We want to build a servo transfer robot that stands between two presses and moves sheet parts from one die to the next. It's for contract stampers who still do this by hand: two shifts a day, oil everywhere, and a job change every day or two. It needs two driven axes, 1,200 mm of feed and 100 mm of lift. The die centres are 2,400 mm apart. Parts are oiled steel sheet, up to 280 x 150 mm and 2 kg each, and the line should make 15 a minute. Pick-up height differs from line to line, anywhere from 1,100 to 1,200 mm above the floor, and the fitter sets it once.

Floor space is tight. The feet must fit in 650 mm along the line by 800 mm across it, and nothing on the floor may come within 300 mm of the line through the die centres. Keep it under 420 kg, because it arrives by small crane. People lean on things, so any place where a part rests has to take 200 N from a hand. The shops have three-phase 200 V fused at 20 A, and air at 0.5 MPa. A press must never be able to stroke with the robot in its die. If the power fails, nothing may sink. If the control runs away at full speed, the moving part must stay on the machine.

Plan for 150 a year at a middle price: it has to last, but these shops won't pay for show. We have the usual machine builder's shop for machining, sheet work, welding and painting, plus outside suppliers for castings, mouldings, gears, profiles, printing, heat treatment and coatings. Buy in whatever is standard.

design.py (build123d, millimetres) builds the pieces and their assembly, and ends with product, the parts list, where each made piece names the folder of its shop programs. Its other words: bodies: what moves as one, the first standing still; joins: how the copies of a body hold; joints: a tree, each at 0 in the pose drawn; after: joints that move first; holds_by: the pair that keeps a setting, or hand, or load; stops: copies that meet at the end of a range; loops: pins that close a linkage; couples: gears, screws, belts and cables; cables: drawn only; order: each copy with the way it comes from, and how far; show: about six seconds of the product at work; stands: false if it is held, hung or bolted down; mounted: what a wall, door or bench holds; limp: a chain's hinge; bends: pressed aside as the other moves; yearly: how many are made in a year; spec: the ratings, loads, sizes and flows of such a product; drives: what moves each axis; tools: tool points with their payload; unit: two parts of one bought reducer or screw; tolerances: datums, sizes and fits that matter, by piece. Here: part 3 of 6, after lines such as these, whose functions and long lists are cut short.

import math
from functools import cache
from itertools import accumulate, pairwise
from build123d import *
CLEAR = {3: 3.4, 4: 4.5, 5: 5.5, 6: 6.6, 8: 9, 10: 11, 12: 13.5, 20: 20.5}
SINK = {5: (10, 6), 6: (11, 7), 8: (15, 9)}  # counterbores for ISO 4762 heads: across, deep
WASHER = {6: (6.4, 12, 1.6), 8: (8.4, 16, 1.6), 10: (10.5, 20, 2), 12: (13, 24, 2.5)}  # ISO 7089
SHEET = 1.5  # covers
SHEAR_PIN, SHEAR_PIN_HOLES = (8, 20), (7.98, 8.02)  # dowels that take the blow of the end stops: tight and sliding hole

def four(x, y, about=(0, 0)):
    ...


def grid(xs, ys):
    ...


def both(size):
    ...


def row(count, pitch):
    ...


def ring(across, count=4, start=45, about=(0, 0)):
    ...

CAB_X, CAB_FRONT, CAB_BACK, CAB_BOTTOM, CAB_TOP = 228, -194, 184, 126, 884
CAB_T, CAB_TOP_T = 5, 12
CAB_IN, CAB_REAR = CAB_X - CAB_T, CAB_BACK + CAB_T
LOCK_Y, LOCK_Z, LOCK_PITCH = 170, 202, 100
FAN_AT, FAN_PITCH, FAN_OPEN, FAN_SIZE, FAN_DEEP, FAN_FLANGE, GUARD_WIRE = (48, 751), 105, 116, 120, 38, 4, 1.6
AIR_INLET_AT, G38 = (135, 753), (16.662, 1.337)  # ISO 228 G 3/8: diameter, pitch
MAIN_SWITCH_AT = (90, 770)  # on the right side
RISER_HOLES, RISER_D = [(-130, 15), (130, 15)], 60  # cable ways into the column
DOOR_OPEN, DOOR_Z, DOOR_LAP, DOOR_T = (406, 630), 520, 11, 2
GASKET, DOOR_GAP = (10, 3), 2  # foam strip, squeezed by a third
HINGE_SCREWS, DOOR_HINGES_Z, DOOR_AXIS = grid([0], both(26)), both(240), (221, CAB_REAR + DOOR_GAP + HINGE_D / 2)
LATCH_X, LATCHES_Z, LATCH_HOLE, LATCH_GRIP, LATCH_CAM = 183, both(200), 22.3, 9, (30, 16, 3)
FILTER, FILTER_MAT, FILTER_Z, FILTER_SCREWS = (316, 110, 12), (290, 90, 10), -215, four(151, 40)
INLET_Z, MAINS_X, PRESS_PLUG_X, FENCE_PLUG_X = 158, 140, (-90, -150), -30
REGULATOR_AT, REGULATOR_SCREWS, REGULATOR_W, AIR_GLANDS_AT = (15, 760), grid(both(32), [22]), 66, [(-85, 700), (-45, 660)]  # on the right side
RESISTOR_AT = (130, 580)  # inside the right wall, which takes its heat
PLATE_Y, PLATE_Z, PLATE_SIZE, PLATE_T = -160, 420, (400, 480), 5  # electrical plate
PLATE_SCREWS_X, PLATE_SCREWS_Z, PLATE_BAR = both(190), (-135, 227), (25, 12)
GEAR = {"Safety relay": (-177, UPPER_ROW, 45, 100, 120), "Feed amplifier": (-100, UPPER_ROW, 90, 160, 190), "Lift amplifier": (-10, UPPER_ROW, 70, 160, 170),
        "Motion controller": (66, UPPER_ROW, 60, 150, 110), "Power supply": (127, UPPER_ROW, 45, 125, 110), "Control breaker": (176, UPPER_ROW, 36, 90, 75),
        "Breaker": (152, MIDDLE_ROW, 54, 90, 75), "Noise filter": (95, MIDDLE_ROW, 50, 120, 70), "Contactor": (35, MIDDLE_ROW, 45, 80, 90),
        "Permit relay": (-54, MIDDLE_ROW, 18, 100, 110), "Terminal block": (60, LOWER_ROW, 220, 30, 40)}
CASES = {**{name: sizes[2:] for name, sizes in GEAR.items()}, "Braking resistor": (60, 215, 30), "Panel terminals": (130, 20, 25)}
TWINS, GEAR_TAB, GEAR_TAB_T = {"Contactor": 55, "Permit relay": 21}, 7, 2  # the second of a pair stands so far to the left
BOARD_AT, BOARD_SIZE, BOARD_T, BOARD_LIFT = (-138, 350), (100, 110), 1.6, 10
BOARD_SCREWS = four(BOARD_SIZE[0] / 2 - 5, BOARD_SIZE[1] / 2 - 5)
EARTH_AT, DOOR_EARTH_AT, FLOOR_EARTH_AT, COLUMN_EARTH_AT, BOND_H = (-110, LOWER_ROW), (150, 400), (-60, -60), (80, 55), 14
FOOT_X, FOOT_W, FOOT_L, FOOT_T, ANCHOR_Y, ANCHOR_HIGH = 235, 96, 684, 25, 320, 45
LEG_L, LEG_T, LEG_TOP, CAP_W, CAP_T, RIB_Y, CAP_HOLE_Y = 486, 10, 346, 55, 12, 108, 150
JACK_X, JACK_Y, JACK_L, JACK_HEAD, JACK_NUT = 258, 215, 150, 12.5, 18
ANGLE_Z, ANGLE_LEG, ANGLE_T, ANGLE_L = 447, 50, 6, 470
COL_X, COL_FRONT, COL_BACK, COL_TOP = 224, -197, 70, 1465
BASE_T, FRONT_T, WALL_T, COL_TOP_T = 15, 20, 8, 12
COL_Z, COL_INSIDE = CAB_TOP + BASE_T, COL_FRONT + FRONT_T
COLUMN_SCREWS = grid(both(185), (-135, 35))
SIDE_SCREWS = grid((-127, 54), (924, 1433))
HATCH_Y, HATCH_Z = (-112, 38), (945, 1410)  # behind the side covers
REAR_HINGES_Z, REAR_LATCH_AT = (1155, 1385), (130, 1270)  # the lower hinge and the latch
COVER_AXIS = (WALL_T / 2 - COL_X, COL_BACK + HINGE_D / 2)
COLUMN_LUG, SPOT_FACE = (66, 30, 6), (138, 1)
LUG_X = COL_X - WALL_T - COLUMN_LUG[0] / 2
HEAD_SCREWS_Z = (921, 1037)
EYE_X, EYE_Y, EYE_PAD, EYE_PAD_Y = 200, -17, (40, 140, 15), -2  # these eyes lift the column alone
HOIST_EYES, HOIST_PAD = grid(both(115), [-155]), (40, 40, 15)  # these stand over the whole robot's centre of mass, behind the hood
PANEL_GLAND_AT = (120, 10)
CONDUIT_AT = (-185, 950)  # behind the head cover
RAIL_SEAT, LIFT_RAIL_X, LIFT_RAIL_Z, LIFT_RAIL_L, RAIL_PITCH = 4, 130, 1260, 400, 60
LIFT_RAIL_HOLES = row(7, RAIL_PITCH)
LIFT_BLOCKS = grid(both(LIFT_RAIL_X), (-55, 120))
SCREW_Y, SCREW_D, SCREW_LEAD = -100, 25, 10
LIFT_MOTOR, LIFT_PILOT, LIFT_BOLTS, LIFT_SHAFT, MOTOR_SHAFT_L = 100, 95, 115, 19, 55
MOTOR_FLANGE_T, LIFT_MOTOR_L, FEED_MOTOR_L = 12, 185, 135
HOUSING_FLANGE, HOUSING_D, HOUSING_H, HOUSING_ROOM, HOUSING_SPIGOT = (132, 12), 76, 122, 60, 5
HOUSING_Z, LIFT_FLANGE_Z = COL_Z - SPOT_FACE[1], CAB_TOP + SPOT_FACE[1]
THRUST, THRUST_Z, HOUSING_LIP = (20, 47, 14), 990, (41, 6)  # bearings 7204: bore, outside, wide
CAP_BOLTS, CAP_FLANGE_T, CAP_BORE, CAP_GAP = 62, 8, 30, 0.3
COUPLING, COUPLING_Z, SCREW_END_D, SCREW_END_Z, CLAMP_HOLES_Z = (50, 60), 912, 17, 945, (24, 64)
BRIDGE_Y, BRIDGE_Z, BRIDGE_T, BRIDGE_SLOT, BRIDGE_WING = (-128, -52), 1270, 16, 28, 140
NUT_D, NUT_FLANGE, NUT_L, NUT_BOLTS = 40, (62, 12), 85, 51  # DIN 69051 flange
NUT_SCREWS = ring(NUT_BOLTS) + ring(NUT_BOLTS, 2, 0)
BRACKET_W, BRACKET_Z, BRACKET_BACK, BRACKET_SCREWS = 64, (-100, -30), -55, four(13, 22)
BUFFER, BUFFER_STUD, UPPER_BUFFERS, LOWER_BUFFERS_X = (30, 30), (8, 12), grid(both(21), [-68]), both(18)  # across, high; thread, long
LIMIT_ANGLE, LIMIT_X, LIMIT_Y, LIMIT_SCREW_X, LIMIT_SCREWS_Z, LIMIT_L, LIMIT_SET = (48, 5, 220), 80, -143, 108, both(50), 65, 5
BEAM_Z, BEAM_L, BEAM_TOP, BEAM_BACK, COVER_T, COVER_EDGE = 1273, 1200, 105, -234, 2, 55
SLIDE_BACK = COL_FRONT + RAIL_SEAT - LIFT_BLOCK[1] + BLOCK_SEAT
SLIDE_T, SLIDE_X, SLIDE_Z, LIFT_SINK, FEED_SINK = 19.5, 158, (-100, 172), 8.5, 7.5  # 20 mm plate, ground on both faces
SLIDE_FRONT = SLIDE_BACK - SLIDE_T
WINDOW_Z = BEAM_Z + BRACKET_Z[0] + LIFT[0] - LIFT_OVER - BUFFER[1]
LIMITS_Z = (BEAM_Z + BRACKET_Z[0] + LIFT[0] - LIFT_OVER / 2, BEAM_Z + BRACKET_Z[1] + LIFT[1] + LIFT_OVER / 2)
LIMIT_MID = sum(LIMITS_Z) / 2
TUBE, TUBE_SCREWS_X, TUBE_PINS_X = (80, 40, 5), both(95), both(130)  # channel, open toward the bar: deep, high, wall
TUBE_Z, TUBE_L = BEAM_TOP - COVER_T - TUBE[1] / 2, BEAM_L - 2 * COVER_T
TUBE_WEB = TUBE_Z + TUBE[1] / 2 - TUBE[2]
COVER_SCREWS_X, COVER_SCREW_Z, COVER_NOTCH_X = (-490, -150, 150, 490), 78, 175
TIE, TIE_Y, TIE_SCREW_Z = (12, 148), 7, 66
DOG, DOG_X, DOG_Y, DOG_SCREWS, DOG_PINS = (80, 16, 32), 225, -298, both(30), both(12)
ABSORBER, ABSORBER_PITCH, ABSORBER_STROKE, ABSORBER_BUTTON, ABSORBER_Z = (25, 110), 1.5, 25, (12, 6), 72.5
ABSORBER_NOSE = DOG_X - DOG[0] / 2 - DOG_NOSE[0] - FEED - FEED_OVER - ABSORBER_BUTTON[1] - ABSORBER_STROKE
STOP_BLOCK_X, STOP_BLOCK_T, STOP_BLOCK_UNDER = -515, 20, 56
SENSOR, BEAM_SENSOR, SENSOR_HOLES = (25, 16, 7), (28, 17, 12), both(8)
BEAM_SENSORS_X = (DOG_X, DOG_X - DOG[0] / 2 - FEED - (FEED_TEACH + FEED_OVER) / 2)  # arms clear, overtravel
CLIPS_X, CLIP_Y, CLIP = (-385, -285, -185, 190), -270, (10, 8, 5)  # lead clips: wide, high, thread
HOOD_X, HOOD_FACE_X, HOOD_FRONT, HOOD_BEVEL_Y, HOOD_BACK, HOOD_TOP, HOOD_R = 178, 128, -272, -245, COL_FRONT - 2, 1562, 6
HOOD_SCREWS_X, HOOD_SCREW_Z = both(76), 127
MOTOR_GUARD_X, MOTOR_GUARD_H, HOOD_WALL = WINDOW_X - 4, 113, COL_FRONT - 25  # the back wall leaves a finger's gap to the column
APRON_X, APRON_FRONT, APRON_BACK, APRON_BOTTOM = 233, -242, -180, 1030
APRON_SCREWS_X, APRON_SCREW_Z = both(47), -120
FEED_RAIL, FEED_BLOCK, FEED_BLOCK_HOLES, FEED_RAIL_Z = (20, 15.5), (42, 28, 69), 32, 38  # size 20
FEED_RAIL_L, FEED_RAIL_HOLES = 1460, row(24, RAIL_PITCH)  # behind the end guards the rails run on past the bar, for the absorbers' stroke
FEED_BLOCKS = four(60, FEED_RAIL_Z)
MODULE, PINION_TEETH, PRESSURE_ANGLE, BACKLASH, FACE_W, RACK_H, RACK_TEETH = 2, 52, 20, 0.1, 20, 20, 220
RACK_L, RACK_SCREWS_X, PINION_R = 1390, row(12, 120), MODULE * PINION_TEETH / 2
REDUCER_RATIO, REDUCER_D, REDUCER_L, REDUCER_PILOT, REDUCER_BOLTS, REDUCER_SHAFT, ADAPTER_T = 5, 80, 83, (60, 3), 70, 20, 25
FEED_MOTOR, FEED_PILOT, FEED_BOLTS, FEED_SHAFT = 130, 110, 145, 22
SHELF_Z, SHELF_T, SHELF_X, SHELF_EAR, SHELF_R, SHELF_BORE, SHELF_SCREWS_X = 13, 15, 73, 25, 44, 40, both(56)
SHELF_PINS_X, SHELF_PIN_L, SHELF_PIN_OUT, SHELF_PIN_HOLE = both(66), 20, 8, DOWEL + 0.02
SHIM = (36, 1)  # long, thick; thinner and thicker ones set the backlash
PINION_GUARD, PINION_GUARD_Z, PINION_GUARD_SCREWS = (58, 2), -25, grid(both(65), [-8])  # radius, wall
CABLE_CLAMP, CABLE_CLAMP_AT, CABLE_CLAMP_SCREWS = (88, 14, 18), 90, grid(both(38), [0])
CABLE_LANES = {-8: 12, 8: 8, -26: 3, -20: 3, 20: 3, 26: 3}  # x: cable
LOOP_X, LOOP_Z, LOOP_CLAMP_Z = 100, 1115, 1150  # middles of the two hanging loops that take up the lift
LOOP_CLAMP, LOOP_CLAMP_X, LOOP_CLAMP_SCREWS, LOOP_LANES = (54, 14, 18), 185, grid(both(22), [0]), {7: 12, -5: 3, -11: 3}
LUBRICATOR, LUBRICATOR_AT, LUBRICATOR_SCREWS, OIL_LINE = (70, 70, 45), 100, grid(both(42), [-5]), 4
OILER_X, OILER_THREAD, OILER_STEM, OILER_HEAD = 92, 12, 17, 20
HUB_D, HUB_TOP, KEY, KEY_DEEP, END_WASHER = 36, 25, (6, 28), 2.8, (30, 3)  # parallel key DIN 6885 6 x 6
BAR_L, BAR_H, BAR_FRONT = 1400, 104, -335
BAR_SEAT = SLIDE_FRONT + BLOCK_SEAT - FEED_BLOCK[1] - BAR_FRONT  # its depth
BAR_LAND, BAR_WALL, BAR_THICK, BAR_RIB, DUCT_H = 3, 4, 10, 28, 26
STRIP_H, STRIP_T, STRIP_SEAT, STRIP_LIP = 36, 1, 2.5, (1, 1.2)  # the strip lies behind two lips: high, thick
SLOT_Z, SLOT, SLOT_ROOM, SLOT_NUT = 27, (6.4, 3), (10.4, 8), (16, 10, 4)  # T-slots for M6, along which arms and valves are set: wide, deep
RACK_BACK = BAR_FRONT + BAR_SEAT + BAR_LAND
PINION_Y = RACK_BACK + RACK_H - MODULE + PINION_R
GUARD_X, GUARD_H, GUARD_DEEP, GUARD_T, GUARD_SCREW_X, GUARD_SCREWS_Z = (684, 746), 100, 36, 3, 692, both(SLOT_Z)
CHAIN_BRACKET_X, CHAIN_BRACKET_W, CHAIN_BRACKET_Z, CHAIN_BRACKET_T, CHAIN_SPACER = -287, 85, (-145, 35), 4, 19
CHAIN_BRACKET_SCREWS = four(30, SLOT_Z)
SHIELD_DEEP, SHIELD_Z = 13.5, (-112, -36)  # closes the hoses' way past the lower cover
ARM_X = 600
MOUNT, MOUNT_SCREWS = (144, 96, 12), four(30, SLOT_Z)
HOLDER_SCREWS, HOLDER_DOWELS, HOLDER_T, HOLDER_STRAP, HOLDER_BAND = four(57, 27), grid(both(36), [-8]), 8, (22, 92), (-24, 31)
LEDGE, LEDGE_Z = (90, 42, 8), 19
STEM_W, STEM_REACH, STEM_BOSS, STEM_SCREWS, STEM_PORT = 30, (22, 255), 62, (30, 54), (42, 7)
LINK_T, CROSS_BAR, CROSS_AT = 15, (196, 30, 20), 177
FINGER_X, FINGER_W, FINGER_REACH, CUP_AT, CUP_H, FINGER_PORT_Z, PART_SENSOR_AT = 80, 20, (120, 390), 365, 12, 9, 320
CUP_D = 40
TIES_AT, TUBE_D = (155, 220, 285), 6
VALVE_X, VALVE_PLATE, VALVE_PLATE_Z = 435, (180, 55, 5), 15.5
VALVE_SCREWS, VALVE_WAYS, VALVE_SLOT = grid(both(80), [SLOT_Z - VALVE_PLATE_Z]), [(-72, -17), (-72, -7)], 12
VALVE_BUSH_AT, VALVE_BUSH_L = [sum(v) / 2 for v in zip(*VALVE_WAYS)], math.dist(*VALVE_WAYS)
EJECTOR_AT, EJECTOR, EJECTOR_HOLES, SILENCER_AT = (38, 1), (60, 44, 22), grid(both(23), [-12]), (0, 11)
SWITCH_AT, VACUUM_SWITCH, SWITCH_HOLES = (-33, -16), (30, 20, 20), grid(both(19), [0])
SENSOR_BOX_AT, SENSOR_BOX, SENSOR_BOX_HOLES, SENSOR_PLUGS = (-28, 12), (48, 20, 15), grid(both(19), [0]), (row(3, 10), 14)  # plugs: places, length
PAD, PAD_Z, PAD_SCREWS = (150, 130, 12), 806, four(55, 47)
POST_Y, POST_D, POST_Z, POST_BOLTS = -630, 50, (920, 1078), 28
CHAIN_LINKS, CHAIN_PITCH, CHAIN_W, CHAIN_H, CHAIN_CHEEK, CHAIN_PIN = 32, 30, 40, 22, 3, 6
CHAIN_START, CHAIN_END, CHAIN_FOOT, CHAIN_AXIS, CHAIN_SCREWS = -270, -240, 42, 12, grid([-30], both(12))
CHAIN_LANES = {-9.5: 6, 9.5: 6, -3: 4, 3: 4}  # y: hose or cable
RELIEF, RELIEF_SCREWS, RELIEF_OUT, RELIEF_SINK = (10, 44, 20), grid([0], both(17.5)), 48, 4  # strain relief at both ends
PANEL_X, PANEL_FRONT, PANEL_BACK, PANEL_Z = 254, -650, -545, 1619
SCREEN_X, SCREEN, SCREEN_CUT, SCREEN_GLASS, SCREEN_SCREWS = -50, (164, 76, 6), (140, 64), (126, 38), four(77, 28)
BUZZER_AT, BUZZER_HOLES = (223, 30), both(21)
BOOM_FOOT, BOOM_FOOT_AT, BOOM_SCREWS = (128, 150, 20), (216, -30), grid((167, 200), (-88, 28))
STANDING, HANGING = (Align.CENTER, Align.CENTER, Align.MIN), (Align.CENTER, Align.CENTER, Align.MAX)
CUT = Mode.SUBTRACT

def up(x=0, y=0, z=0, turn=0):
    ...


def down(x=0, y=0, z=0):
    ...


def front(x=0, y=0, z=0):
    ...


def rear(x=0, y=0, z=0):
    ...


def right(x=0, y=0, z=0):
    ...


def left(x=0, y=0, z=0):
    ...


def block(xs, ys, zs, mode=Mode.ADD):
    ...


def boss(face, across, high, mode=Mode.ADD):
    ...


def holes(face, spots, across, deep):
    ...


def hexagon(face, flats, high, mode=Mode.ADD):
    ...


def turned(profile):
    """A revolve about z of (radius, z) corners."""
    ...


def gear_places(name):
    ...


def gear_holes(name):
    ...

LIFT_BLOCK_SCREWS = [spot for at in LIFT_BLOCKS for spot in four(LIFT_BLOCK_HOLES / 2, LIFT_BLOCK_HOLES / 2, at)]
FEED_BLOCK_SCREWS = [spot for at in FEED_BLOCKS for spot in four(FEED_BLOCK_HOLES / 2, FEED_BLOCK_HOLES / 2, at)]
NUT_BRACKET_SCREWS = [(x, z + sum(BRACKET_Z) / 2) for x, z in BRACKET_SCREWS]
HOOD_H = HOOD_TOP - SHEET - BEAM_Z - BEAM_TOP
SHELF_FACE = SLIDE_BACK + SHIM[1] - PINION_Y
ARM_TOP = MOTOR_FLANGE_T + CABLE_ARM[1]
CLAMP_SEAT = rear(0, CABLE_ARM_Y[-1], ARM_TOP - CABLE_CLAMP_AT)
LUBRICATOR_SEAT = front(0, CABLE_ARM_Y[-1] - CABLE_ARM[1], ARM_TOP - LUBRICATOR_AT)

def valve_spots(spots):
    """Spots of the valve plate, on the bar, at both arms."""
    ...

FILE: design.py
@cache
def make_ball_nut():
    with BuildPart() as nut:
        boss(down(), *NUT_FLANGE)
        boss(up(), NUT_D, NUT_L - NUT_FLANGE[1])
        holes(up(z=NUT_L), [(0, 0)], SCREW_D + 0.08, 2 * NUT_L)
        holes(up(), NUT_SCREWS, CLEAR[6], NUT_FLANGE[1])
    return nut.part


REDUCER_Z = SHELF_Z + SHELF_T
REDUCER_TOP = REDUCER_L + ADAPTER_T
SUN_Z = REDUCER_TOP - MOTOR_SHAFT_L - 4


@cache
def make_reducer():
    with BuildPart() as case:
        boss(up(), REDUCER_D, REDUCER_L)
        boss(down(), REDUCER_PILOT[0] - 0.03, REDUCER_PILOT[1])
        with BuildSketch(Plane.XY.offset(REDUCER_L)):
            RectangleRounded(FEED_MOTOR, FEED_MOTOR, 8)
        extrude(amount=ADAPTER_T)
        holes(up(z=REDUCER_TOP), [(0, 0)], FEED_PILOT, 4)
        holes(up(z=REDUCER_TOP), [(0, 0)], 40.1, REDUCER_TOP - 10)
        holes(up(z=REDUCER_TOP), [(0, 0)], 25.1, 2 * REDUCER_TOP)
        holes(up(z=REDUCER_TOP), ring(FEED_BOLTS), 8, 18)
        holes(down(), ring(REDUCER_BOLTS), 6, 15)
    return case.part


@cache
def make_reducer_output():  # the key is drawn as one with the shaft
    end, shoulder = 1 - FACE_W / 2 - REDUCER_Z, HUB_TOP - REDUCER_Z
    with BuildPart() as shaft:
        turned([(0, end), (REDUCER_SHAFT / 2 - 0.5, end), (REDUCER_SHAFT / 2, end + 0.5), (REDUCER_SHAFT / 2, shoulder), (12.5, shoulder), (12.5, 10.05), (20, 10.05), (20, SUN_Z - 0.1), (0, SUN_Z - 0.1)])
        block((0, REDUCER_SHAFT / 2 + KEY_DEEP - 0.3), both(KEY[0] / 2), (end + 3, end + 3 + KEY[1]))
        holes(down(z=end), [(0, 0)], 6, 16)
    return shaft.part


@cache
def make_reducer_input():
    with BuildPart() as hub:
        boss(up(z=SUN_Z), 40, REDUCER_TOP - 4 - SUN_Z)
        holes(up(z=REDUCER_TOP), [(0, 0)], FEED_SHAFT, MOTOR_SHAFT_L + 1)
    return hub.part


ABSORBER_GLAND, PISTON = 6, (16, 8)


@cache
def make_shock_absorber():
    """Its nose on z = 0 is the positive stop; its oil ways and return spring are left out"""
    across, long = ABSORBER
    with BuildPart() as body:
        boss(down(), across, long)
        holes(up(), [(0, 0)], 8.1, ABSORBER_GLAND)
        holes(up(z=-ABSORBER_GLAND), [(0, 0)], PISTON[0] + 0.1, PISTON[1] + ABSORBER_STROKE)
    return body.part


@cache
def make_absorber_rod():
    with BuildPart() as rod:
        boss(down(z=-ABSORBER_GLAND), *PISTON)
        boss(up(z=-ABSORBER_GLAND), 8, ABSORBER_GLAND + ABSORBER_STROKE)
        boss(up(z=ABSORBER_STROKE), *ABSORBER_BUTTON)
    return rod.part


@cache
def make_lubricator():
    wide, high, deep = LUBRICATOR
    with BuildPart() as pump:
        Box(wide, high, deep, align=STANDING)
        fillet(pump.edges().filter_by(Axis.Y).group_by(Axis.Z)[-1], 15)
        with Locations((0, LUBRICATOR_SCREWS[0][1])):
            Box(wide + 4 * GEAR_TAB, 16, GEAR_TAB_T, align=STANDING)
        holes(up(z=GEAR_TAB_T), LUBRICATOR_SCREWS, CLEAR[4], GEAR_TAB_T)
    return pump.part


@cache
def make_rack_oiler():
    with BuildPart() as holder:
        boss(down(), OILER_THREAD, OILER_STEM)
        hexagon(up(), 14, OILER_HEAD)
        holes(down(z=-OILER_STEM), [(0, 0)], 7, 10)
    return holder.part


@cache
def make_oiler_felt():  # presses 1 mm into the rack's teeth
    with BuildPart() as felt:
        boss(down(z=10 - OILER_STEM), 7, SLIDE_BACK - RACK_BACK - RACK_H + 11 - OILER_STEM)
    return felt.part


# ---------------------------------------------------------------- bought: electrics and air
@cache
def make_switchgear(name):
    wide, high, deep = CASES[name]
    lying = wide > high
    with BuildPart() as unit:
        Box(wide + 4 * GEAR_TAB * lying, high + 4 * GEAR_TAB * (not lying), GEAR_TAB_T, align=STANDING)
        Box(wide, high, deep, align=STANDING)
        if "amplifier" in name or "resistor" in name:
            for x in row(wide // 10, 10):
                block((x - 3, x + 3), both(high / 2), (8, 0.3 * deep), CUT)
        if lying:
            for x in row(wide // 10 - 1, 10):
                block((x - 0.5, x + 0.5), both(high / 2), (deep - 8, deep), CUT)
        else:
            block(both(0.3 * wide), both(0.15 * high), (deep, deep + 4))
        holes(up(z=GEAR_TAB_T), gear_holes(name), CLEAR[4], GEAR_TAB_T)
    return unit.part


@cache
def make_fan():
    with BuildPart() as fan:
        with BuildSketch():
            RectangleRounded(FAN_SIZE, FAN_SIZE, 6)
        extrude(amount=FAN_DEEP)
        block(both(FAN_SIZE), both(FAN_SIZE), (FAN_FLANGE, FAN_DEEP - FAN_FLANGE), CUT)
        boss(up(), FAN_SIZE - 0.5, FAN_DEEP)
        boss(up(), FAN_OPEN, FAN_DEEP, CUT)
        boss(up(z=2), 48, FAN_DEEP - 2)
        block(both(FAN_OPEN / 2 + 1), both(3), (FAN_DEEP - 3, FAN_DEEP))
        block(both(3), both(FAN_OPEN / 2 + 1), (FAN_DEEP - 3, FAN_DEEP))
        with Locations(*[up(0, 0, 17, 360 * k / 7) * Location((36, 0, 0), (35, 0, 0)) for k in range(7)]):
            Box(36, 36, 1.5)
        holes(down(), four(FAN_PITCH / 2, FAN_PITCH / 2), CLEAR[4], FAN_DEEP)
    return fan.part


@cache
def make_fan_guard():
    with BuildPart() as guard:
        with BuildSketch():
            for radius in range(58, 9, -8):
                Circle(radius + GUARD_WIRE / 2)
                Circle(radius - GUARD_WIRE / 2, mode=CUT)
            for turn in (45, 135):
                Rectangle(FAN_PITCH * math.sqrt(2), 2.5 * GUARD_WIRE, rotation=turn)
            Rectangle(FAN_OPEN, 2.5 * GUARD_WIRE)
            with Locations(*four(FAN_PITCH / 2, FAN_PITCH / 2)):
                Circle(4.5)
                Circle(CLEAR[4] / 2, mode=CUT)
        extrude(amount=GUARD_WIRE)
    return guard.part


@cache
def make_air_inlet():
    """Quick coupling plug on a G 3/8 bulkhead."""
    with BuildPart() as inlet:
        boss(down(), G38[0], 18)
        hexagon(up(), 30, 9)
        hexagon(up(z=9), 19, 13)
        turned([(0, 22), (6.5, 22), (6.5, 30), (5, 31), (5, 34), (8, 35), (8, 44), (6.5, 46), (0, 46)])
        holes(up(z=46), [(0, 0)], 8.2, 64)
    return inlet.part


GLAND_OUT, GLAND_BORE = 22, 14


@cache
def make_gland(stem):
    with BuildPart() as gland:
        boss(down(), 20, stem)
        hexagon(up(), 24, 14)
        boss(up(), 22, GLAND_OUT)
        holes(up(z=GLAND_OUT), [(0, 0)], GLAND_BORE, GLAND_OUT + stem)
    return gland.part


@cache
def make_riser_bush():  # its collar keeps drips out; the foam insert that seals round the cables is left out
    radius, long = RISER_D / 2, BASE_T + CAB_TOP_T + 2
    with BuildPart() as bush:
        turned([(radius - 2, -long), (radius - 0.5, -long), (radius, 1 - long), (radius, 0), (radius + 4, 0), (radius + 4, 2), (radius, 2), (radius, 12), (radius - 2, 12)])
    return bush.part


def clamp_bar(size, lanes, screws):
    with BuildPart() as clamp:
        Box(*size, align=STANDING)
        for x, d in lanes.items():
            block((x - d / 2 - 0.2, x + d / 2 + 0.2), both(size[1]), (0, d + 0.4), CUT)
        holes(up(z=size[2]), screws, CLEAR[4], size[2])
        holes(up(z=size[2]), screws, 8, 2)
    return clamp.part


@cache
def make_cable_clamp():
    return clamp_bar(CABLE_CLAMP, CABLE_LANES, CABLE_CLAMP_SCREWS)


@cache
def make_loop_clamp():
    return clamp_bar(LOOP_CLAMP, LOOP_LANES, LOOP_CLAMP_SCREWS)


@cache
def make_strain_relief():
    with BuildPart() as clamp:
        Box(*RELIEF, align=STANDING)
        for y, d in CHAIN_LANES.items():
            holes(right(RELIEF[0] / 2), [(y, CHAIN_AXIS)], d + 0.2, RELIEF[0])
        holes(up(z=RELIEF[2]), RELIEF_SCREWS, CLEAR[4], RELIEF[2])
        holes(up(z=RELIEF[2]), RELIEF_SCREWS, 8, RELIEF_SINK)
    return clamp.part


@cache
def make_lead_clip():
    wide, high, stud = CLIP
    with BuildPart() as clip:
        Box(wide, wide, high, align=STANDING)
        boss(down(), stud, TUBE[2] - 0.5)
        holes(right(wide / 2), [(0, high / 2)], 3.4, wide)
    return clip.part


@cache
def make_sensor_box():
    """Drawn with its plugs in: three on its face, and the chain's cable at its -x end."""
    wide, _, deep = SENSOR_BOX
    with BuildPart() as box:
        Box(*SENSOR_BOX, align=STANDING)
        for x in SENSOR_PLUGS[0]:
            boss(up(x, 0, deep), 9, SENSOR_PLUGS[1])
        boss(left(-wide / 2, 0, deep / 2), 13, SENSOR_PLUGS[1])
        holes(up(z=deep), SENSOR_BOX_HOLES, CLEAR[3], deep)
    return box.part


@cache
def make_press_socket():
    with BuildPart() as socket:
        boss(down(), 20, 18)
        hexagon(up(), 27, 4)
        boss(up(), 23, 18)
        holes(up(z=18), [(0, 0)], 18, 12)
    return socket.part


ELBOW_OUT, ELBOW_LEG = 22, 30


@cache
def make_conduit_elbow(stem):
    """Its thread points to -z, its mouth to -y."""
    with BuildPart() as elbow:
        boss(down(), 20, stem)
        hexagon(up(), 24, 6)
        boss(up(), 22, ELBOW_OUT)
        with Locations((0, 0, ELBOW_OUT)):
            Sphere(13)
        boss(front(0, 0, ELBOW_OUT), 24, ELBOW_LEG)
        holes(up(z=ELBOW_OUT + 7), [(0, 0)], 15, ELBOW_OUT + 7 + stem)
        holes(front(0, -ELBOW_LEG, ELBOW_OUT), [(0, 0)], 15, ELBOW_LEG)
    return elbow.part


@cache
def make_main_switch():
    with BuildPart() as switch:
        Box(64, 64, 6, align=STANDING)
        boss(up(), 52, 16)
        block(both(5), both(26), (0, 32))
        boss(down(), 22, 60)
    return switch.part


@cache
def make_regulator():
    """Shut-off valve, filter regulator and pressure switch on one manifold."""
    with BuildPart() as unit:
        block(both(REGULATOR_W / 2 + 5), (12, 32), (0, 3))
        block(both(REGULATOR_W / 2), (-14, 14), (0, 40))
        block(both(24), (-22, 40), (0, 90))
        boss(rear(0, 40, 68), 40, 24)
        boss(rear(0, 64, 68), 32, 20)
        boss(front(0, -22, 68), 42, 95)
        boss(up(0, 10, 90), 36, 12)
        holes(up(z=3), REGULATOR_SCREWS, CLEAR[4], 3)
    return unit.part


@cache
def make_limit_switch():
    with BuildPart() as switch:
        boss(up(), 12, LIMIT_L)
    return switch.part


@cache
def make_sensor(size):
    with BuildPart() as sensor:
        Box(*size, align=STANDING)
        holes(up(z=size[2]), grid(SENSOR_HOLES, [0]), CLEAR[3], size[2])
        holes(up(z=size[2]), grid(SENSOR_HOLES, [0]), 6.2, 2)
    return sensor.part


EJECTOR_SINK = 1.5


@cache
def make_ejector():
    wide, high, deep = EJECTOR
    with BuildPart() as ejector:
        Box(wide, high, deep, align=STANDING)
        for x in both(17):
            block((x - 4, x + 4), (-5, high / 2), (deep, deep + 6))
        holes(up(z=deep), EJECTOR_HOLES, CLEAR[4], deep)
        holes(up(z=deep), EJECTOR_HOLES, 8, EJECTOR_SINK)
        holes(up(z=deep), [SILENCER_AT], 10, 9)
    return ejector.part


@cache
def make_valve_bush():
    with BuildPart() as bush:
        for wide, reach in ((VALVE_SLOT + 3, 1), (VALVE_SLOT, 0.5 - VALVE_PLATE[2])):
            with BuildSketch():
                SlotCenterToCenter(VALVE_BUSH_L, wide, rotation=90)
                SlotCenterToCenter(VALVE_BUSH_L, VALVE_SLOT - 2, rotation=90, mode=CUT)
            extrude(amount=reach)
    return bush.part


@cache
def make_silencer():
    with BuildPart() as silencer:
        turned([(0, -7), (5, -7), (5, 0), (10, 0), (10, 13), (8, 16), (0, 16)])
    return silencer.part


@cache
def make_vacuum_switch():
    with BuildPart() as switch:
        Box(*VACUUM_SWITCH, align=STANDING)
        Box(VACUUM_SWITCH[0] + 16, 9, 3, align=STANDING)
        block(both(11), (-2, 6), (VACUUM_SWITCH[2] - 0.6, VACUUM_SWITCH[2]), CUT)
        holes(up(z=3), SWITCH_HOLES, CLEAR[3], 3)
    return switch.part


FITTING_OUT, FITTING_AXIS = 15, 6.5


@cache
def make_straight_fitting(tube=TUBE_D):
    with BuildPart() as fitting:
        boss(down(), 5, 4)
        hexagon(up(), 10, 5)
        boss(up(), 10, FITTING_OUT)
        holes(up(z=FITTING_OUT), [(0, 0)], tube + 0.1, 10)
        holes(up(z=FITTING_OUT), [(0, 0)], 2.5, FITTING_OUT + 4)
    return fitting.part


@cache
def make_elbow_fitting():
    """Its thread points to -z, its mouth to +x."""
    with BuildPart() as fitting:
        boss(down(), 5, 4)
        Box(11, 11, 2 * FITTING_AXIS - 1, align=STANDING)
        boss(right(0, 0, FITTING_AXIS), 10, FITTING_OUT)
        holes(right(FITTING_OUT, 0, FITTING_AXIS), [(0, 0)], TUBE_D + 0.1, FITTING_OUT + 2)
        holes(down(z=-4), [(0, 0)], 2.5, FITTING_AXIS + 4)
    return fitting.part


@cache
def make_vacuum_cup():
    """Inside the lip a grooved tread presses the oil film aside and grips the sheet."""
    lip, tread = CUP_D / 2, 1.5 - CUP_H
    with BuildPart() as cup:
        turned([(1.25, 5), (3, 5), (3, 0), (6, 0), (6, -4), (lip, 1 - CUP_H), (lip, -CUP_H), (lip - 1, -CUP_H), (lip - 3, tread), (3, tread), (3, -6.5), (1.25, -6.5)])
        with Locations(*[up(0, 0, tread, 45 * k) for k in range(4)]):
            Box(CUP_D - 9, 0.8, 1, align=STANDING, mode=CUT)
    return cup.part


@cache
def make_cable_tie():
    side, top, nose = FINGER_W / 2, LINK_T / 2, FINGER_W / 2 + TUBE_D + 0.8
    with BuildPart() as tie:
        with BuildSketch():
            Polygon((side + 1, -top - 1), (side + 1, top + 1), (-side - 1, top + 1), (-nose - 1, 3), (-nose - 1, -3), (-side - 1, -top - 1), align=None)
            Polygon((side, -top), (side, top), (-side - 0.6, top), (-nose, 2.5), (-nose, -2.5), (-side - 0.6, -top), align=None, mode=CUT)
        extrude(amount=1.8, both=True)
    return tie.part


@cache
def make_chain_link(pins=True, eyes=True):
    """Pins on the inner cheeks at x = 0, eyes in the outer cheeks a pitch on. An end link has a foot in place of one of them."""
    high, outer = CHAIN_H / 2, CHAIN_W / 2
    inner, waist = outer - CHAIN_CHEEK - 0.1, (high + 0.3, CHAIN_PITCH - high - 0.3)
    with BuildPart() as link:
        block(waist, both(outer), both(high))
        if pins:
            block((0, waist[0]), both(inner), both(high))
            boss(front(0, inner), CHAIN_H, 2 * inner)
            boss(front(0, outer), CHAIN_PIN, CHAIN_W)
            block((-high, waist[0]), both(inner - CHAIN_CHEEK), both(high), CUT)
        if eyes:
            block((waist[1], CHAIN_PITCH), both(outer), both(high))
            boss(front(CHAIN_PITCH, outer), CHAIN_H, CHAIN_W)
            holes(front(CHAIN_PITCH, -outer), [(0, 0)], CHAIN_PIN + 0.2, CHAIN_W)
            block((waist[1], CHAIN_PITCH + high), both(outer - CHAIN_CHEEK), both(high), CUT)
        block(waist, both(inner - CHAIN_CHEEK), (4.5 - high, high - 2), CUT)
        block(waist, both(inner - CHAIN_CHEEK), (-high, 2.5 - high), CUT)
        if not pins:
            block((CHAIN_PITCH - CHAIN_FOOT, waist[1]), both(outer), (-CHAIN_AXIS, 2 - CHAIN_AXIS))
            holes(up(CHAIN_PITCH, 0, 2 - CHAIN_AXIS), CHAIN_SCREWS, CLEAR[4], 2)
        if not eyes:
            block((waist[0], CHAIN_FOOT), both(outer), (CHAIN_AXIS - 2, CHAIN_AXIS))
            holes(up(z=CHAIN_AXIS, turn=180), CHAIN_SCREWS, CLEAR[4], 2)
    return link.part


BUTTON_DEEP = 42


@cache
def make_button(kind="push"):
    with BuildPart() as button:
        boss(down(), 22, BUTTON_DEEP)
        if kind == "stop":
            turned([(0, 0), (15, 0), (15, 8), (10, 10), (10, 18), (20, 20), (20, 28), (17, 32), (0, 33)])
        else:
            turned([(0, 0), (13, 0), (13, 7), (11.5, 8), (11.5, 11), (9, 13), (0, 13)])
        if kind == "selector":
            with Locations(up(turn=25)):
                Box(5, 24, 24, align=STANDING)
        if kind == "key":
            block(both(1), both(5), (8, 13), CUT)
    return button.part


@cache
def make_touch_panel():
    with BuildPart() as panel:
        Box(*SCREEN, align=STANDING)
        chamfer(panel.edges().group_by(Axis.Z)[-1], 2)
        Box(SCREEN_CUT[0] - 1, SCREEN_CUT[1] - 1, 30, align=HANGING)
        block(both(SCREEN_GLASS[0] / 2), both(SCREEN_GLASS[1] / 2), (SCREEN[2] - 2, SCREEN[2]), CUT)
        holes(down(), SCREEN_SCREWS, 3, 5)
    return panel.part


@cache
def make_tile(wide, high, thick):
    with BuildPart() as tile:
        Box(wide, high, thick, align=STANDING)
    return tile.part


@cache
def make_buzzer():
    with BuildPart() as buzzer:
        with BuildSketch():
            SlotOverall(50, 10)
        extrude(amount=5)
        boss(up(), 30, 18)
        holes(up(z=5), grid(BUZZER_HOLES, [0]), 3, 5)
    return buzzer.part


# ---------------------------------------------------------------- where each copy stands
def on(face, spots, z=0):
    return [face * Pos(x, y, z) for x, y in spots]


def each(frames, places):
    return [frame * place for frame in frames for place in places]


def raised(places, z):
    return [place * Pos(0, 0, z) for place in places]


def flanks(x, spots):
    """The same spots (y, z) on the left and the right face."""
    return [left(-x, *spot) for spot in spots] + [right(x, *spot) for spot in spots]


SIDES = [up(), up(turn=180)]
BEAM, BAR = up(0, SLIDE_FRONT, BEAM_Z), up(0, BAR_FRONT, BEAM_Z)
BEAM_HALVES, BAR_HALVES = ([frame, frame * Rot(0, 180, 0)] for frame in (BEAM, BAR))
ARMS = [BAR * Pos(x, 0, 0) for x in both(ARM_X)]
SLIDE, DRIVE, SPINDLE = front(0, SLIDE_BACK, BEAM_Z), up(0, PINION_Y, BEAM_Z), up(0, SCREW_Y)
TABLE, PANEL = up(0, POST_Y), front(PANEL_X, PANEL_FRONT, PANEL_Z)
TABLE_SIDES = each([TABLE], SIDES)
GEAR_Y, FEED_SEAT, LIFT_SEAT = PLATE_Y + PLATE_T, BAR_FRONT + BAR_SEAT, COL_FRONT + RAIL_SEAT
BOARD = rear(BOARD_AT[0], GEAR_Y, BOARD_AT[1])
FEED_FLANGE_Z, NUT_Z, CAP_Z = BEAM_Z + REDUCER_Z + REDUCER_TOP, BEAM_Z + BRACKET_Z[0], THRUST_Z + 2 * THRUST[2]
DOG_LANE = DOG_Y - SLIDE_FRONT
FINGERS = each(ARMS, [Pos(x, 0, -LINK_T) for x in both(FINGER_X)])

AT = {}
AT["Foot"] = each(SIDES, [up(FOOT_X)])
AT["Leg plate"] = each(SIDES, [right(CAB_X, 0, FOOT_T)])
AT["Leg rib"] = each(SIDES, [front(CAB_X + LEG_T, y + LEG_T / 2, FOOT_T) for y in both(RIB_Y)])
AT["Leg cap"] = each(SIDES, [up(CAB_X, 0, LEG_TOP - CAP_T)])
AT["Anchor washer"] = each(SIDES, [up(FOOT_X, y, FOOT_T) for y in both(ANCHOR_Y)])

AT["Anchor nut"] = raised(AT["Anchor washer"], WASHER[12][2])
AT["Anchor"] = raised(AT["Anchor washer"], ANCHOR_HIGH - FOOT_T)
AT["Jack nut"] = each(SIDES, [up(JACK_X, y, LEG_TOP) for y in both(JACK_Y)])
AT["Jack screw"] = raised(AT["Jack nut"], ANGLE_Z - JACK_HEAD - LEG_TOP)
AT["Leg washer"] = flanks(CAB_X + LEG_T, four(LOCK_Y, LOCK_PITCH / 2, (0, LOCK_Z)))
AT["Leg screw"] = raised(AT["Leg washer"], WASHER[12][2])

AT["Cabinet shell"] = AT["Cabinet floor"] = [up(z=CAB_BOTTOM)]
AT["Cabinet top"] = [up(z=CAB_TOP - CAB_TOP_T)]
AT["Door frame"] = [rear(0, CAB_BACK, CAB_BOTTOM)]
AT["Jack angle"] = each(SIDES, [front(CAB_X, 0, ANGLE_Z)])
AT["Lock bar"] = each(SIDES, [left(CAB_IN, y, LOCK_Z) for y in both(LOCK_Y)])
AT["Pad backing"] = [rear(0, CAB_FRONT + CAB_T, PAD_Z)]
AT["Plate bar"] = [front(0, PLATE_Y, PLATE_Z + z) for z in PLATE_SCREWS_Z]
AT["Door"] = [rear(0, CAB_REAR + DOOR_GAP, DOOR_Z)]
AT["Door gasket"] = raised(AT["Door"], -GASKET[1])
AT["Door hinge"] = AT["Door hinge leaf"] = [up(*DOOR_AXIS, DOOR_Z + z) for z in DOOR_HINGES_Z]
AT["Filter frame"] = AT["Filter mat"] = [front(0, CAB_REAR + DOOR_GAP, DOOR_Z + FILTER_Z)]
AT["Filter screw"] = on(AT["Door"][0] * Pos(0, FILTER_Z), FILTER_SCREWS, DOOR_T)
AT["Electrical plate"] = [rear(0, PLATE_Y, PLATE_Z)]
AT["Plate screw"] = on(AT["Electrical plate"][0], grid(PLATE_SCREWS_X, PLATE_SCREWS_Z), PLATE_T)
AT.update({name: [rear(x, GEAR_Y, z) for x, z in gear_places(name)] for name in GEAR})
AT["Gear screw"] = [screw for name in GEAR for place in AT[name] for screw in on(place, gear_holes(name), GEAR_TAB_T)]
AT["Braking resistor"] = [left(CAB_IN, *RESISTOR_AT)]
AT["Resistor screw"] = on(AT["Braking resistor"][0], gear_holes("Braking resistor"), GEAR_TAB_T)
AT["Board standoff"] = on(BOARD, BOARD_SCREWS)
AT["Interface board"] = raised([BOARD], BOARD_LIFT)
AT["Board screw"] = on(BOARD, BOARD_SCREWS, BOARD_LIFT + BOARD_T)
AT["Earth washer"] = [rear(EARTH_AT[0], GEAR_Y, EARTH_AT[1])]
AT["Earth stud"] = raised(AT["Earth washer"], 0.5)
AT["Bond stud"] = [up(*FLOOR_EARTH_AT, CAB_BOTTOM + CAB_T), up(*COLUMN_EARTH_AT, COL_Z), front(DOOR_EARTH_AT[0], CAB_REAR + DOOR_GAP, DOOR_EARTH_AT[1])]
AT["Fan"], AT["Fan guard"] = [right(-CAB_IN, *FAN_AT)], [left(-CAB_X, *FAN_AT)]
AT["Fan screw"] = on(AT["Fan guard"][0], four(FAN_PITCH / 2, FAN_PITCH / 2), GUARD_WIRE)
AT["Fan nut"] = on(AT["Fan"][0], four(FAN_PITCH / 2, FAN_PITCH / 2), FAN_FLANGE)
AT["Air inlet"], AT["Main switch"] = [left(-CAB_X, *AIR_INLET_AT)], [right(CAB_X, *MAIN_SWITCH_AT)]
AT["Switch nut"] = [left(CAB_IN, *MAIN_SWITCH_AT)]
AT["Mains gland"] = [rear(MAINS_X, CAB_REAR, INLET_Z)]
AT["Press socket"], AT["Fence socket"] = [rear(x, CAB_REAR, INLET_Z) for x in PRESS_PLUG_X], [rear(FENCE_PLUG_X, CAB_REAR, INLET_Z)]
AT["Air inlet nut"], AT["Inlet nut"] = [right(-CAB_IN, *AIR_INLET_AT)], [front(x, CAB_BACK, INLET_Z) for x in (MAINS_X, *PRESS_PLUG_X, FENCE_PLUG_X)]
AT["Air unit"] = [right(CAB_X, *REGULATOR_AT)]
AT["Air unit screw"] = on(AT["Air unit"][0], REGULATOR_SCREWS, 3)
AT["Air gland"], AT["Air gland nut"] = [right(CAB_X, *spot) for spot in AIR_GLANDS_AT], [left(CAB_IN, *spot) for spot in AIR_GLANDS_AT]

AT["Column base"], AT["Column front"] = [up(z=CAB_TOP)], [front(0, COL_INSIDE, COL_Z)]
AT["Column side"] = [right(-COL_X, 0, COL_Z), right(COL_X - WALL_T, 0, COL_Z)]
AT["Column top"], AT["Screw bridge"] = [up(z=COL_TOP - COL_TOP_T)], raised([SPINDLE], BRIDGE_Z)
AT["Eye pad"], AT["Hoist pad"] = [up(-EYE_X, EYE_PAD_Y, COL_TOP)], on(up(), HOIST_EYES, COL_TOP)
AT["Hoist eye"] = raised(AT["Hoist pad"], HOIST_PAD[2])
AT["Lifting eye"] = [up(x, EYE_Y, COL_TOP + pad, -30) for x, pad in zip(both(EYE_X), (EYE_PAD[2], BOOM_FOOT[2]))]
AT["Column washer"], AT["Riser bush"] = on(up(), COLUMN_SCREWS, COL_Z), on(up(), RISER_HOLES, COL_Z)
AT["Column screw"] = raised(AT["Column washer"], WASHER[12][2])
AT["Side cover"] = [right(-COL_X - SHEET, 0, COL_Z), right(COL_X, 0, COL_Z)]
AT["Side screw"] = flanks(COL_X + SHEET, SIDE_SCREWS)
AT["Rear cover"] = [rear(0, COL_BACK, COL_Z)]
AT["Cover hinge"] = AT["Cover hinge leaf"] = [up(*COVER_AXIS, z) * Rot(0, 180, 0) for z in REAR_HINGES_Z]
AT["Hinge screw"] = each(AT["Door hinge"] + AT["Cover hinge"], on(rear(0, -2), HINGE_SCREWS))
AT["Latch body"] = AT["Latch key"] = [*on(AT["Door"][0], grid([LATCH_X], LATCHES_Z), DOOR_T), rear(REAR_LATCH_AT[0], COL_BACK + DOOR_T, REAR_LATCH_AT[1]) * Rot(0, 0, 180)]
AT["Latch cam"] = raised(AT["Latch body"], -LATCH_GRIP)
AT["Latch nut"], AT["Latch screw"] = (each(AT["Latch body"], [down(z=-deep)]) for deep in (DOOR_T, LATCH_GRIP + LATCH_CAM[2]))
AT["Column lug"] = [rear(-LUG_X, HATCH_Y[1], LOOP_CLAMP_Z), front(LUG_X, HATCH_Y[1] + COLUMN_LUG[2], LOOP_CLAMP_Z),
                    front(LUG_X, COL_BACK + DOOR_T - LATCH_GRIP + COLUMN_LUG[2], REAR_LATCH_AT[1])]
AT["Loop clamp"] = [front(x, HATCH_Y[1], LOOP_CLAMP_Z) * Rot(0, 0, turn) for x, turn in zip(both(LOOP_CLAMP_X), (180, 0))]
AT["Loop clamp screw"] = each(AT["Loop clamp"], on(up(), LOOP_CLAMP_SCREWS, LOOP_CLAMP[2] - 2))
AT["Head cover"] = [up(z=COL_Z)]
AT["Head screw"] = flanks(COL_X + SHEET, grid([COL_FRONT + FRONT_T / 2], HEAD_SCREWS_Z))
AT["Column elbow"], AT["Column gland"] = [front(CONDUIT_AT[0], COL_FRONT, CONDUIT_AT[1])], [up(*PANEL_GLAND_AT, COL_TOP)]
AT["Column nut"] = [rear(CONDUIT_AT[0], COL_INSIDE, CONDUIT_AT[1]), down(*PANEL_GLAND_AT, COL_TOP - COL_TOP_T)]

AT["Lift rail"] = [front(x, LIFT_SEAT, LIFT_RAIL_Z) * Rot(0, 0, 90) for x in both(LIFT_RAIL_X)]
AT["Lift rail screw"] = [screw for rail_at in AT["Lift rail"] for screw in on(rail_at, grid(LIFT_RAIL_HOLES, [0]), 13)]
AT["Lift block"] = [front(x, LIFT_SEAT, BEAM_Z + z) * Rot(0, 0, 90) for x, z in LIFT_BLOCKS]
AT["Lift motor"] = AT["Lift motor shaft"] = raised([SPINDLE], LIFT_FLANGE_Z)
AT["Lift motor screw"] = on(SPINDLE * down(z=LIFT_FLANGE_Z), ring(LIFT_BOLTS), MOTOR_FLANGE_T)
AT["Screw housing"], AT["Coupling"] = raised([SPINDLE], HOUSING_Z), raised([SPINDLE], COUPLING_Z)
AT["Housing screw"] = on(SPINDLE, ring(LIFT_BOLTS, 4, 0), HOUSING_Z + HOUSING_FLANGE[1])
AT["Ball screw"], AT["Bearing nut"] = raised([SPINDLE], THRUST_Z), [SPINDLE * down(z=THRUST_Z)]
AT["Thrust inner ring"] = AT["Thrust outer ring"] = [SPINDLE * Pos(0, 0, THRUST_Z + k * THRUST[2]) for k in (0, 1)]
AT["Bearing cap"] = raised([SPINDLE], CAP_Z)
AT["Cap screw"] = on(SPINDLE, ring(CAP_BOLTS), HOUSING_Z + HOUSING_H + CAP_GAP + CAP_FLANGE_T)
AT["Ball nut"] = AT["Nut bracket"] = raised([SPINDLE], NUT_Z)
AT["Ball nut screw"] = on(SPINDLE * down(z=NUT_Z), NUT_SCREWS, NUT_FLANGE[1])
AT["Lift buffer"] = [down(x, y, BRIDGE_Z) for x, y in UPPER_BUFFERS] + [up(x, COL_FRONT + FRONT_T / 2, WINDOW_Z) for x in LOWER_BUFFERS_X]
AT["Limit angle"] = [up(LIMIT_X, COL_INSIDE, LIMIT_MID)]
AT["Limit screw"] = [rear(LIMIT_SCREW_X, COL_INSIDE + LIMIT_ANGLE[1], LIMIT_MID + z) for z in LIMIT_SCREWS_Z]
AT["Limit switch"] = [right(BRACKET_W / 2 + 2, LIMIT_Y, z) for z in LIMITS_Z]
AT["Limit nut"] = [nut for z in LIMITS_Z for nut in (left(LIMIT_X, LIMIT_Y, z), right(LIMIT_X + LIMIT_ANGLE[1], LIMIT_Y, z))]

AT["Lift slide"] = [SLIDE]
AT["Lift block screw"] = on(SLIDE, LIFT_BLOCK_SCREWS, SLIDE_T - LIFT_SINK)
AT["Nut bracket screw"] = on(SLIDE, NUT_BRACKET_SCREWS, SLIDE_T - SINK[8][1])
AT["Nut shim"] = [rear(0, SLIDE_BACK, BEAM_Z + sum(BRACKET_Z) / 2)]
AT["Feed block"] = on(rear(0, FEED_SEAT, BEAM_Z), FEED_BLOCKS)
AT["Feed block screw"] = on(rear(0, SLIDE_BACK, BEAM_Z), FEED_BLOCK_SCREWS, -FEED_SINK)
AT["Oil fitting"] = on(rear(0, SLIDE_BACK, BEAM_Z), FEED_BLOCKS)
AT["Rack oiler"] = AT["Oiler felt"] = [rear(OILER_X, SLIDE_BACK, BEAM_Z)]
AT["Beam channel"] = each(BEAM_HALVES, [Pos(0, -TUBE[0] / 2, TUBE_Z)])
AT["Channel screw"] = each(BEAM_HALVES, [front(x, -TUBE[2], TUBE_Z) for x in TUBE_SCREWS_X])
AT["Channel dowel"] = each(BEAM_HALVES, [front(x, SHEAR_PIN[1] - TUBE[2] - 1, TUBE_Z) for x in TUBE_PINS_X])
AT["End plate"], AT["Gate plate"] = (each(BEAM_HALVES, [right(x, 0, TUBE_Z)]) for x in (-BEAM_L / 2, TUBE_L / 2))
AT["End tie"] = each(BEAM_HALVES, [left(TUBE_L / 2, TIE_Y)])
AT["Tie screw"] = each([BEAM], flanks(BEAM_L / 2, grid([TIE_Y], both(TIE_SCREW_Z))))
AT["Stop block"] = each(BEAM_HALVES, [right(STOP_BLOCK_X - STOP_BLOCK_T)])
AT["Shock absorber"] = AT["Absorber rod"] = each(BEAM_HALVES, [right(ABSORBER_NOSE, DOG_LANE, ABSORBER_Z)])
AT["Absorber nut"] = raised(AT["Shock absorber"], STOP_BLOCK_X - ABSORBER_NOSE)
AT["Clear switch"], AT["Overtravel switch"] = (each(BEAM_HALVES, [down(x, DOG_LANE, TUBE_WEB)]) for x in BEAM_SENSORS_X)
AT["Beam sensor screw"] = each([place for half in zip(AT["Clear switch"], AT["Overtravel switch"]) for place in half], on(up(), grid(SENSOR_HOLES, [0]), BEAM_SENSOR[2] - 2))
AT["Lead clip"] = each(BEAM_HALVES, [down(x, CLIP_Y - SLIDE_FRONT, TUBE_WEB) for x in CLIPS_X])
AT["Beam cover"] = BEAM_HALVES
AT["Cover screw"] = each(BEAM_HALVES, [front(x, -TUBE[0] - COVER_T, COVER_SCREW_Z) for x in COVER_SCREWS_X])
AT["Hood"], AT["Hood lid"] = raised([BEAM], BEAM_TOP), raised([BEAM], BEAM_TOP + HOOD_H)
AT["Motor guard"] = [up(0, HOOD_BACK, HOOD_TOP - SHEET - MOTOR_GUARD_H, 180)]
AT["Hood back"] = [up(0, HOOD_WALL - SHEET, HOOD_TOP - SHEET - MOTOR_GUARD_H / 2) * Rot(0, turn, 0) for turn in (0, 180)]
AT["Hood standoff"] = on(SLIDE, grid(HOOD_SCREWS_X, [HOOD_SCREW_Z]), SLIDE_T)
AT["Hood screw"] = raised(AT["Hood standoff"], SLIDE_FRONT - HOOD_FRONT)
AT["Apron"] = [up(0, APRON_FRONT, APRON_BOTTOM)]
AT["Apron screw"] = on(SLIDE, grid(APRON_SCREWS_X, [APRON_SCREW_Z]), SLIDE_BACK - APRON_FRONT)

AT["Pinion"], AT["Drive shelf"] = [DRIVE], raised([DRIVE], SHELF_Z)
AT["Shelf screw"] = [DRIVE * rear(x, SHELF_FACE + SHELF_EAR, SHELF_Z + SHELF_T / 2) for x in SHELF_SCREWS_X]
AT["Shelf dowel"] = [rear(x, SLIDE_BACK + SHELF_PIN_OUT - SHELF_PIN_L, BEAM_Z + SHELF_Z + SHELF_T / 2) for x in SHELF_PINS_X]
AT["Mesh shim"] = [DRIVE * face(x, y, SHELF_Z + SHELF_T / 2) for face, x, y in zip((rear, front), SHELF_SCREWS_X, (SHELF_FACE - SHIM[1], SHELF_FACE))]
AT["Pinion guard"], AT["Pinion guard screw"] = [DRIVE], [DRIVE * down(x, y, SHELF_Z - 4) for x, y in PINION_GUARD_SCREWS]
AT["Reducer"] = AT["Reducer output"] = AT["Reducer input"] = raised([DRIVE], REDUCER_Z)
AT["Reducer screw"] = on(DRIVE * down(z=SHELF_Z + SINK[6][1]), ring(REDUCER_BOLTS))
AT["End washer"] = [DRIVE * down(z=-FACE_W / 2)]
AT["Pinion lock washer"] = raised(AT["End washer"], END_WASHER[1])
AT["Pinion screw"] = raised(AT["Pinion lock washer"], 1.8)
AT["Feed motor"] = AT["Feed motor shaft"] = [up(0, PINION_Y, FEED_FLANGE_Z) * Rot(0, 180, 0)]
AT["Cable arm"] = [up(0, PINION_Y, FEED_FLANGE_Z)]
AT["Feed motor screw"] = on(AT["Cable arm"][0], ring(FEED_BOLTS)[:2], ARM_TOP) + on(AT["Cable arm"][0], ring(FEED_BOLTS)[2:], MOTOR_FLANGE_T)
AT["Cable clamp"] = each(AT["Cable arm"], [CLAMP_SEAT * Rot(0, 0, 180)])
AT["Cable clamp screw"] = on(AT["Cable clamp"][0], CABLE_CLAMP_SCREWS, CABLE_CLAMP[2] - 2)
AT["Lubricator"] = each(AT["Cable arm"], [LUBRICATOR_SEAT])
AT["Lubricator screw"] = on(AT["Lubricator"][0], LUBRICATOR_SCREWS, GEAR_TAB_T)

AT["Feed bar"], AT["Rack"] = [BAR], [up(0, RACK_BACK, BEAM_Z)]
AT["Rack screw"] = on(front(0, RACK_BACK, BEAM_Z), grid(RACK_SCREWS_X, [0]), BAR_THICK)
AT["Feed rail"] = [rear(0, FEED_SEAT, BEAM_Z + z) for z in both(FEED_RAIL_Z)]
AT["Feed rail screw"] = [screw for rail_at in AT["Feed rail"] for screw in on(rail_at, grid(FEED_RAIL_HOLES, [0]), 7)]
AT["Duct strip"] = [BAR * front(0, STRIP_SEAT)]
AT["Dog"] = each(BAR_HALVES, [up(DOG_X, DOG_Y - BAR_FRONT, BAR_H / 2)])
AT["Dog screw"] = [screw for place in AT["Dog"] for screw in on(place, grid(DOG_SCREWS, [0]), DOG[2] - SINK[6][1])]
AT["Dog dowel"] = each(AT["Dog"], on(up(), grid(DOG_PINS, [0]), -SHEAR_PIN[1] / 2))
AT["End guard"] = each(BAR_HALVES, [Pos(GUARD_SCREW_X, 0, 0)])
AT["Guard screw"] = on(BAR * front(), grid(both(GUARD_SCREW_X), GUARD_SCREWS_Z), GUARD_T)
AT["Chain spacer"] = on(BAR * front(CHAIN_BRACKET_X), CHAIN_BRACKET_SCREWS)
AT["Chain bracket"] = [BAR * Pos(CHAIN_BRACKET_X, -CHAIN_SPACER - CHAIN_BRACKET_T, 0)]
AT["Chain bracket screw"] = raised(AT["Chain spacer"], CHAIN_SPACER + CHAIN_BRACKET_T)
AT["Hose shield"] = [BAR * up(CHAIN_BRACKET_X, -CHAIN_SPACER, SHIELD_Z[0], 180)]

AT["Arm mount"] = each(ARMS, [front()])
AT["Mount screw"] = each(AT["Arm mount"], on(up(), MOUNT_SCREWS, MOUNT[2] - SINK[6][1]))
AT["Mount dowel"] = each(AT["Arm mount"], on(up(), HOLDER_DOWELS, 3))
AT["Holder plate"] = raised(AT["Arm mount"], MOUNT[2])
AT["Holder ledge"] = each(ARMS, [Pos(0, -MOUNT[2] - HOLDER_T, LEDGE_Z)])
AT["Arm washer"] = each(AT["Holder plate"], on(up(), HOLDER_SCREWS, HOLDER_T))
AT["Arm screw"] = raised(AT["Arm washer"], WASHER[8][2])
AT["Arm stem"], AT["Cross bar"] = ARMS, each(ARMS, [Pos(0, -CROSS_AT, 0)])
AT["Stem screw"] = each(ARMS, [up(0, -y, LEDGE_Z + LEDGE[2]) for y in STEM_SCREWS])
AT["Finger"] = each(FINGERS, [Pos(0, -CROSS_AT, 0)])
AT["Link screw"] = each(AT["Cross bar"], [up(x, 0, CROSS_BAR[2]) for x in (-FINGER_X, 0, FINGER_X)])
AT["Vacuum cup"] = each(FINGERS, [Pos(0, -CUP_AT, 0)])
AT["Cup elbow"] = each(FINGERS, [left(-FINGER_W / 2, -CUP_AT, FINGER_PORT_Z) * Rot(0, 0, 180)])
AT["Stem elbow"] = [arm * down(0, -STEM_PORT[0], -LINK_T) * Rot(0, 0, turn) for arm, turn in zip(ARMS, (0, 180))]
AT["Stem fitting"] = each(ARMS, flanks(STEM_W / 2, [(-STEM_PORT[0], STEM_PORT[1])]))
AT["Part sensor"] = each(FINGERS[::2], [down(0, -PART_SENSOR_AT) * Rot(0, 0, 90)])
AT["Part sensor screw"] = each(AT["Part sensor"], on(up(), grid(SENSOR_HOLES, [0]), SENSOR[2] - 2))
AT["Cable tie"] = each(FINGERS, [front(0, -y, LINK_T / 2) for y in TIES_AT])
AT["Valve plate"] = [BAR * rear(-VALVE_X, -VALVE_PLATE[2], VALVE_PLATE_Z), BAR * front(VALVE_X, 0, VALVE_PLATE_Z)]
AT["Valve plate screw"], AT["Ejector"], AT["Vacuum switch"] = (on(BAR * front(), valve_spots(spots), VALVE_PLATE[2]) for spots in (VALVE_SCREWS, [EJECTOR_AT], [SWITCH_AT]))
AT["Valve bush"] = on(BAR * front(), valve_spots([VALVE_BUSH_AT]), VALVE_PLATE[2])
AT["Ejector screw"] = each(AT["Ejector"], on(up(), EJECTOR_HOLES, EJECTOR[2] - EJECTOR_SINK))
AT["Silencer"] = each(AT["Ejector"], on(up(), [SILENCER_AT], EJECTOR[2]))
AT["Vacuum switch screw"] = each(AT["Vacuum switch"], on(up(), SWITCH_HOLES, 3))
AT["Sensor box"] = [place * Rot(0, 0, turn) for place, turn in zip(on(BAR * front(), valve_spots([SENSOR_BOX_AT]), VALVE_PLATE[2]), (180, 0))]
AT["Sensor box screw"] = each(AT["Sensor box"], on(up(), SENSOR_BOX_HOLES, SENSOR_BOX[2]))
AT["Slot nut"] = [front(screw.position.X, BAR_FRONT + SLOT[1], screw.position.Z) for name in ("Mount screw", "Valve plate screw", "Chain bracket screw", "Guard screw") for screw in AT[name]]
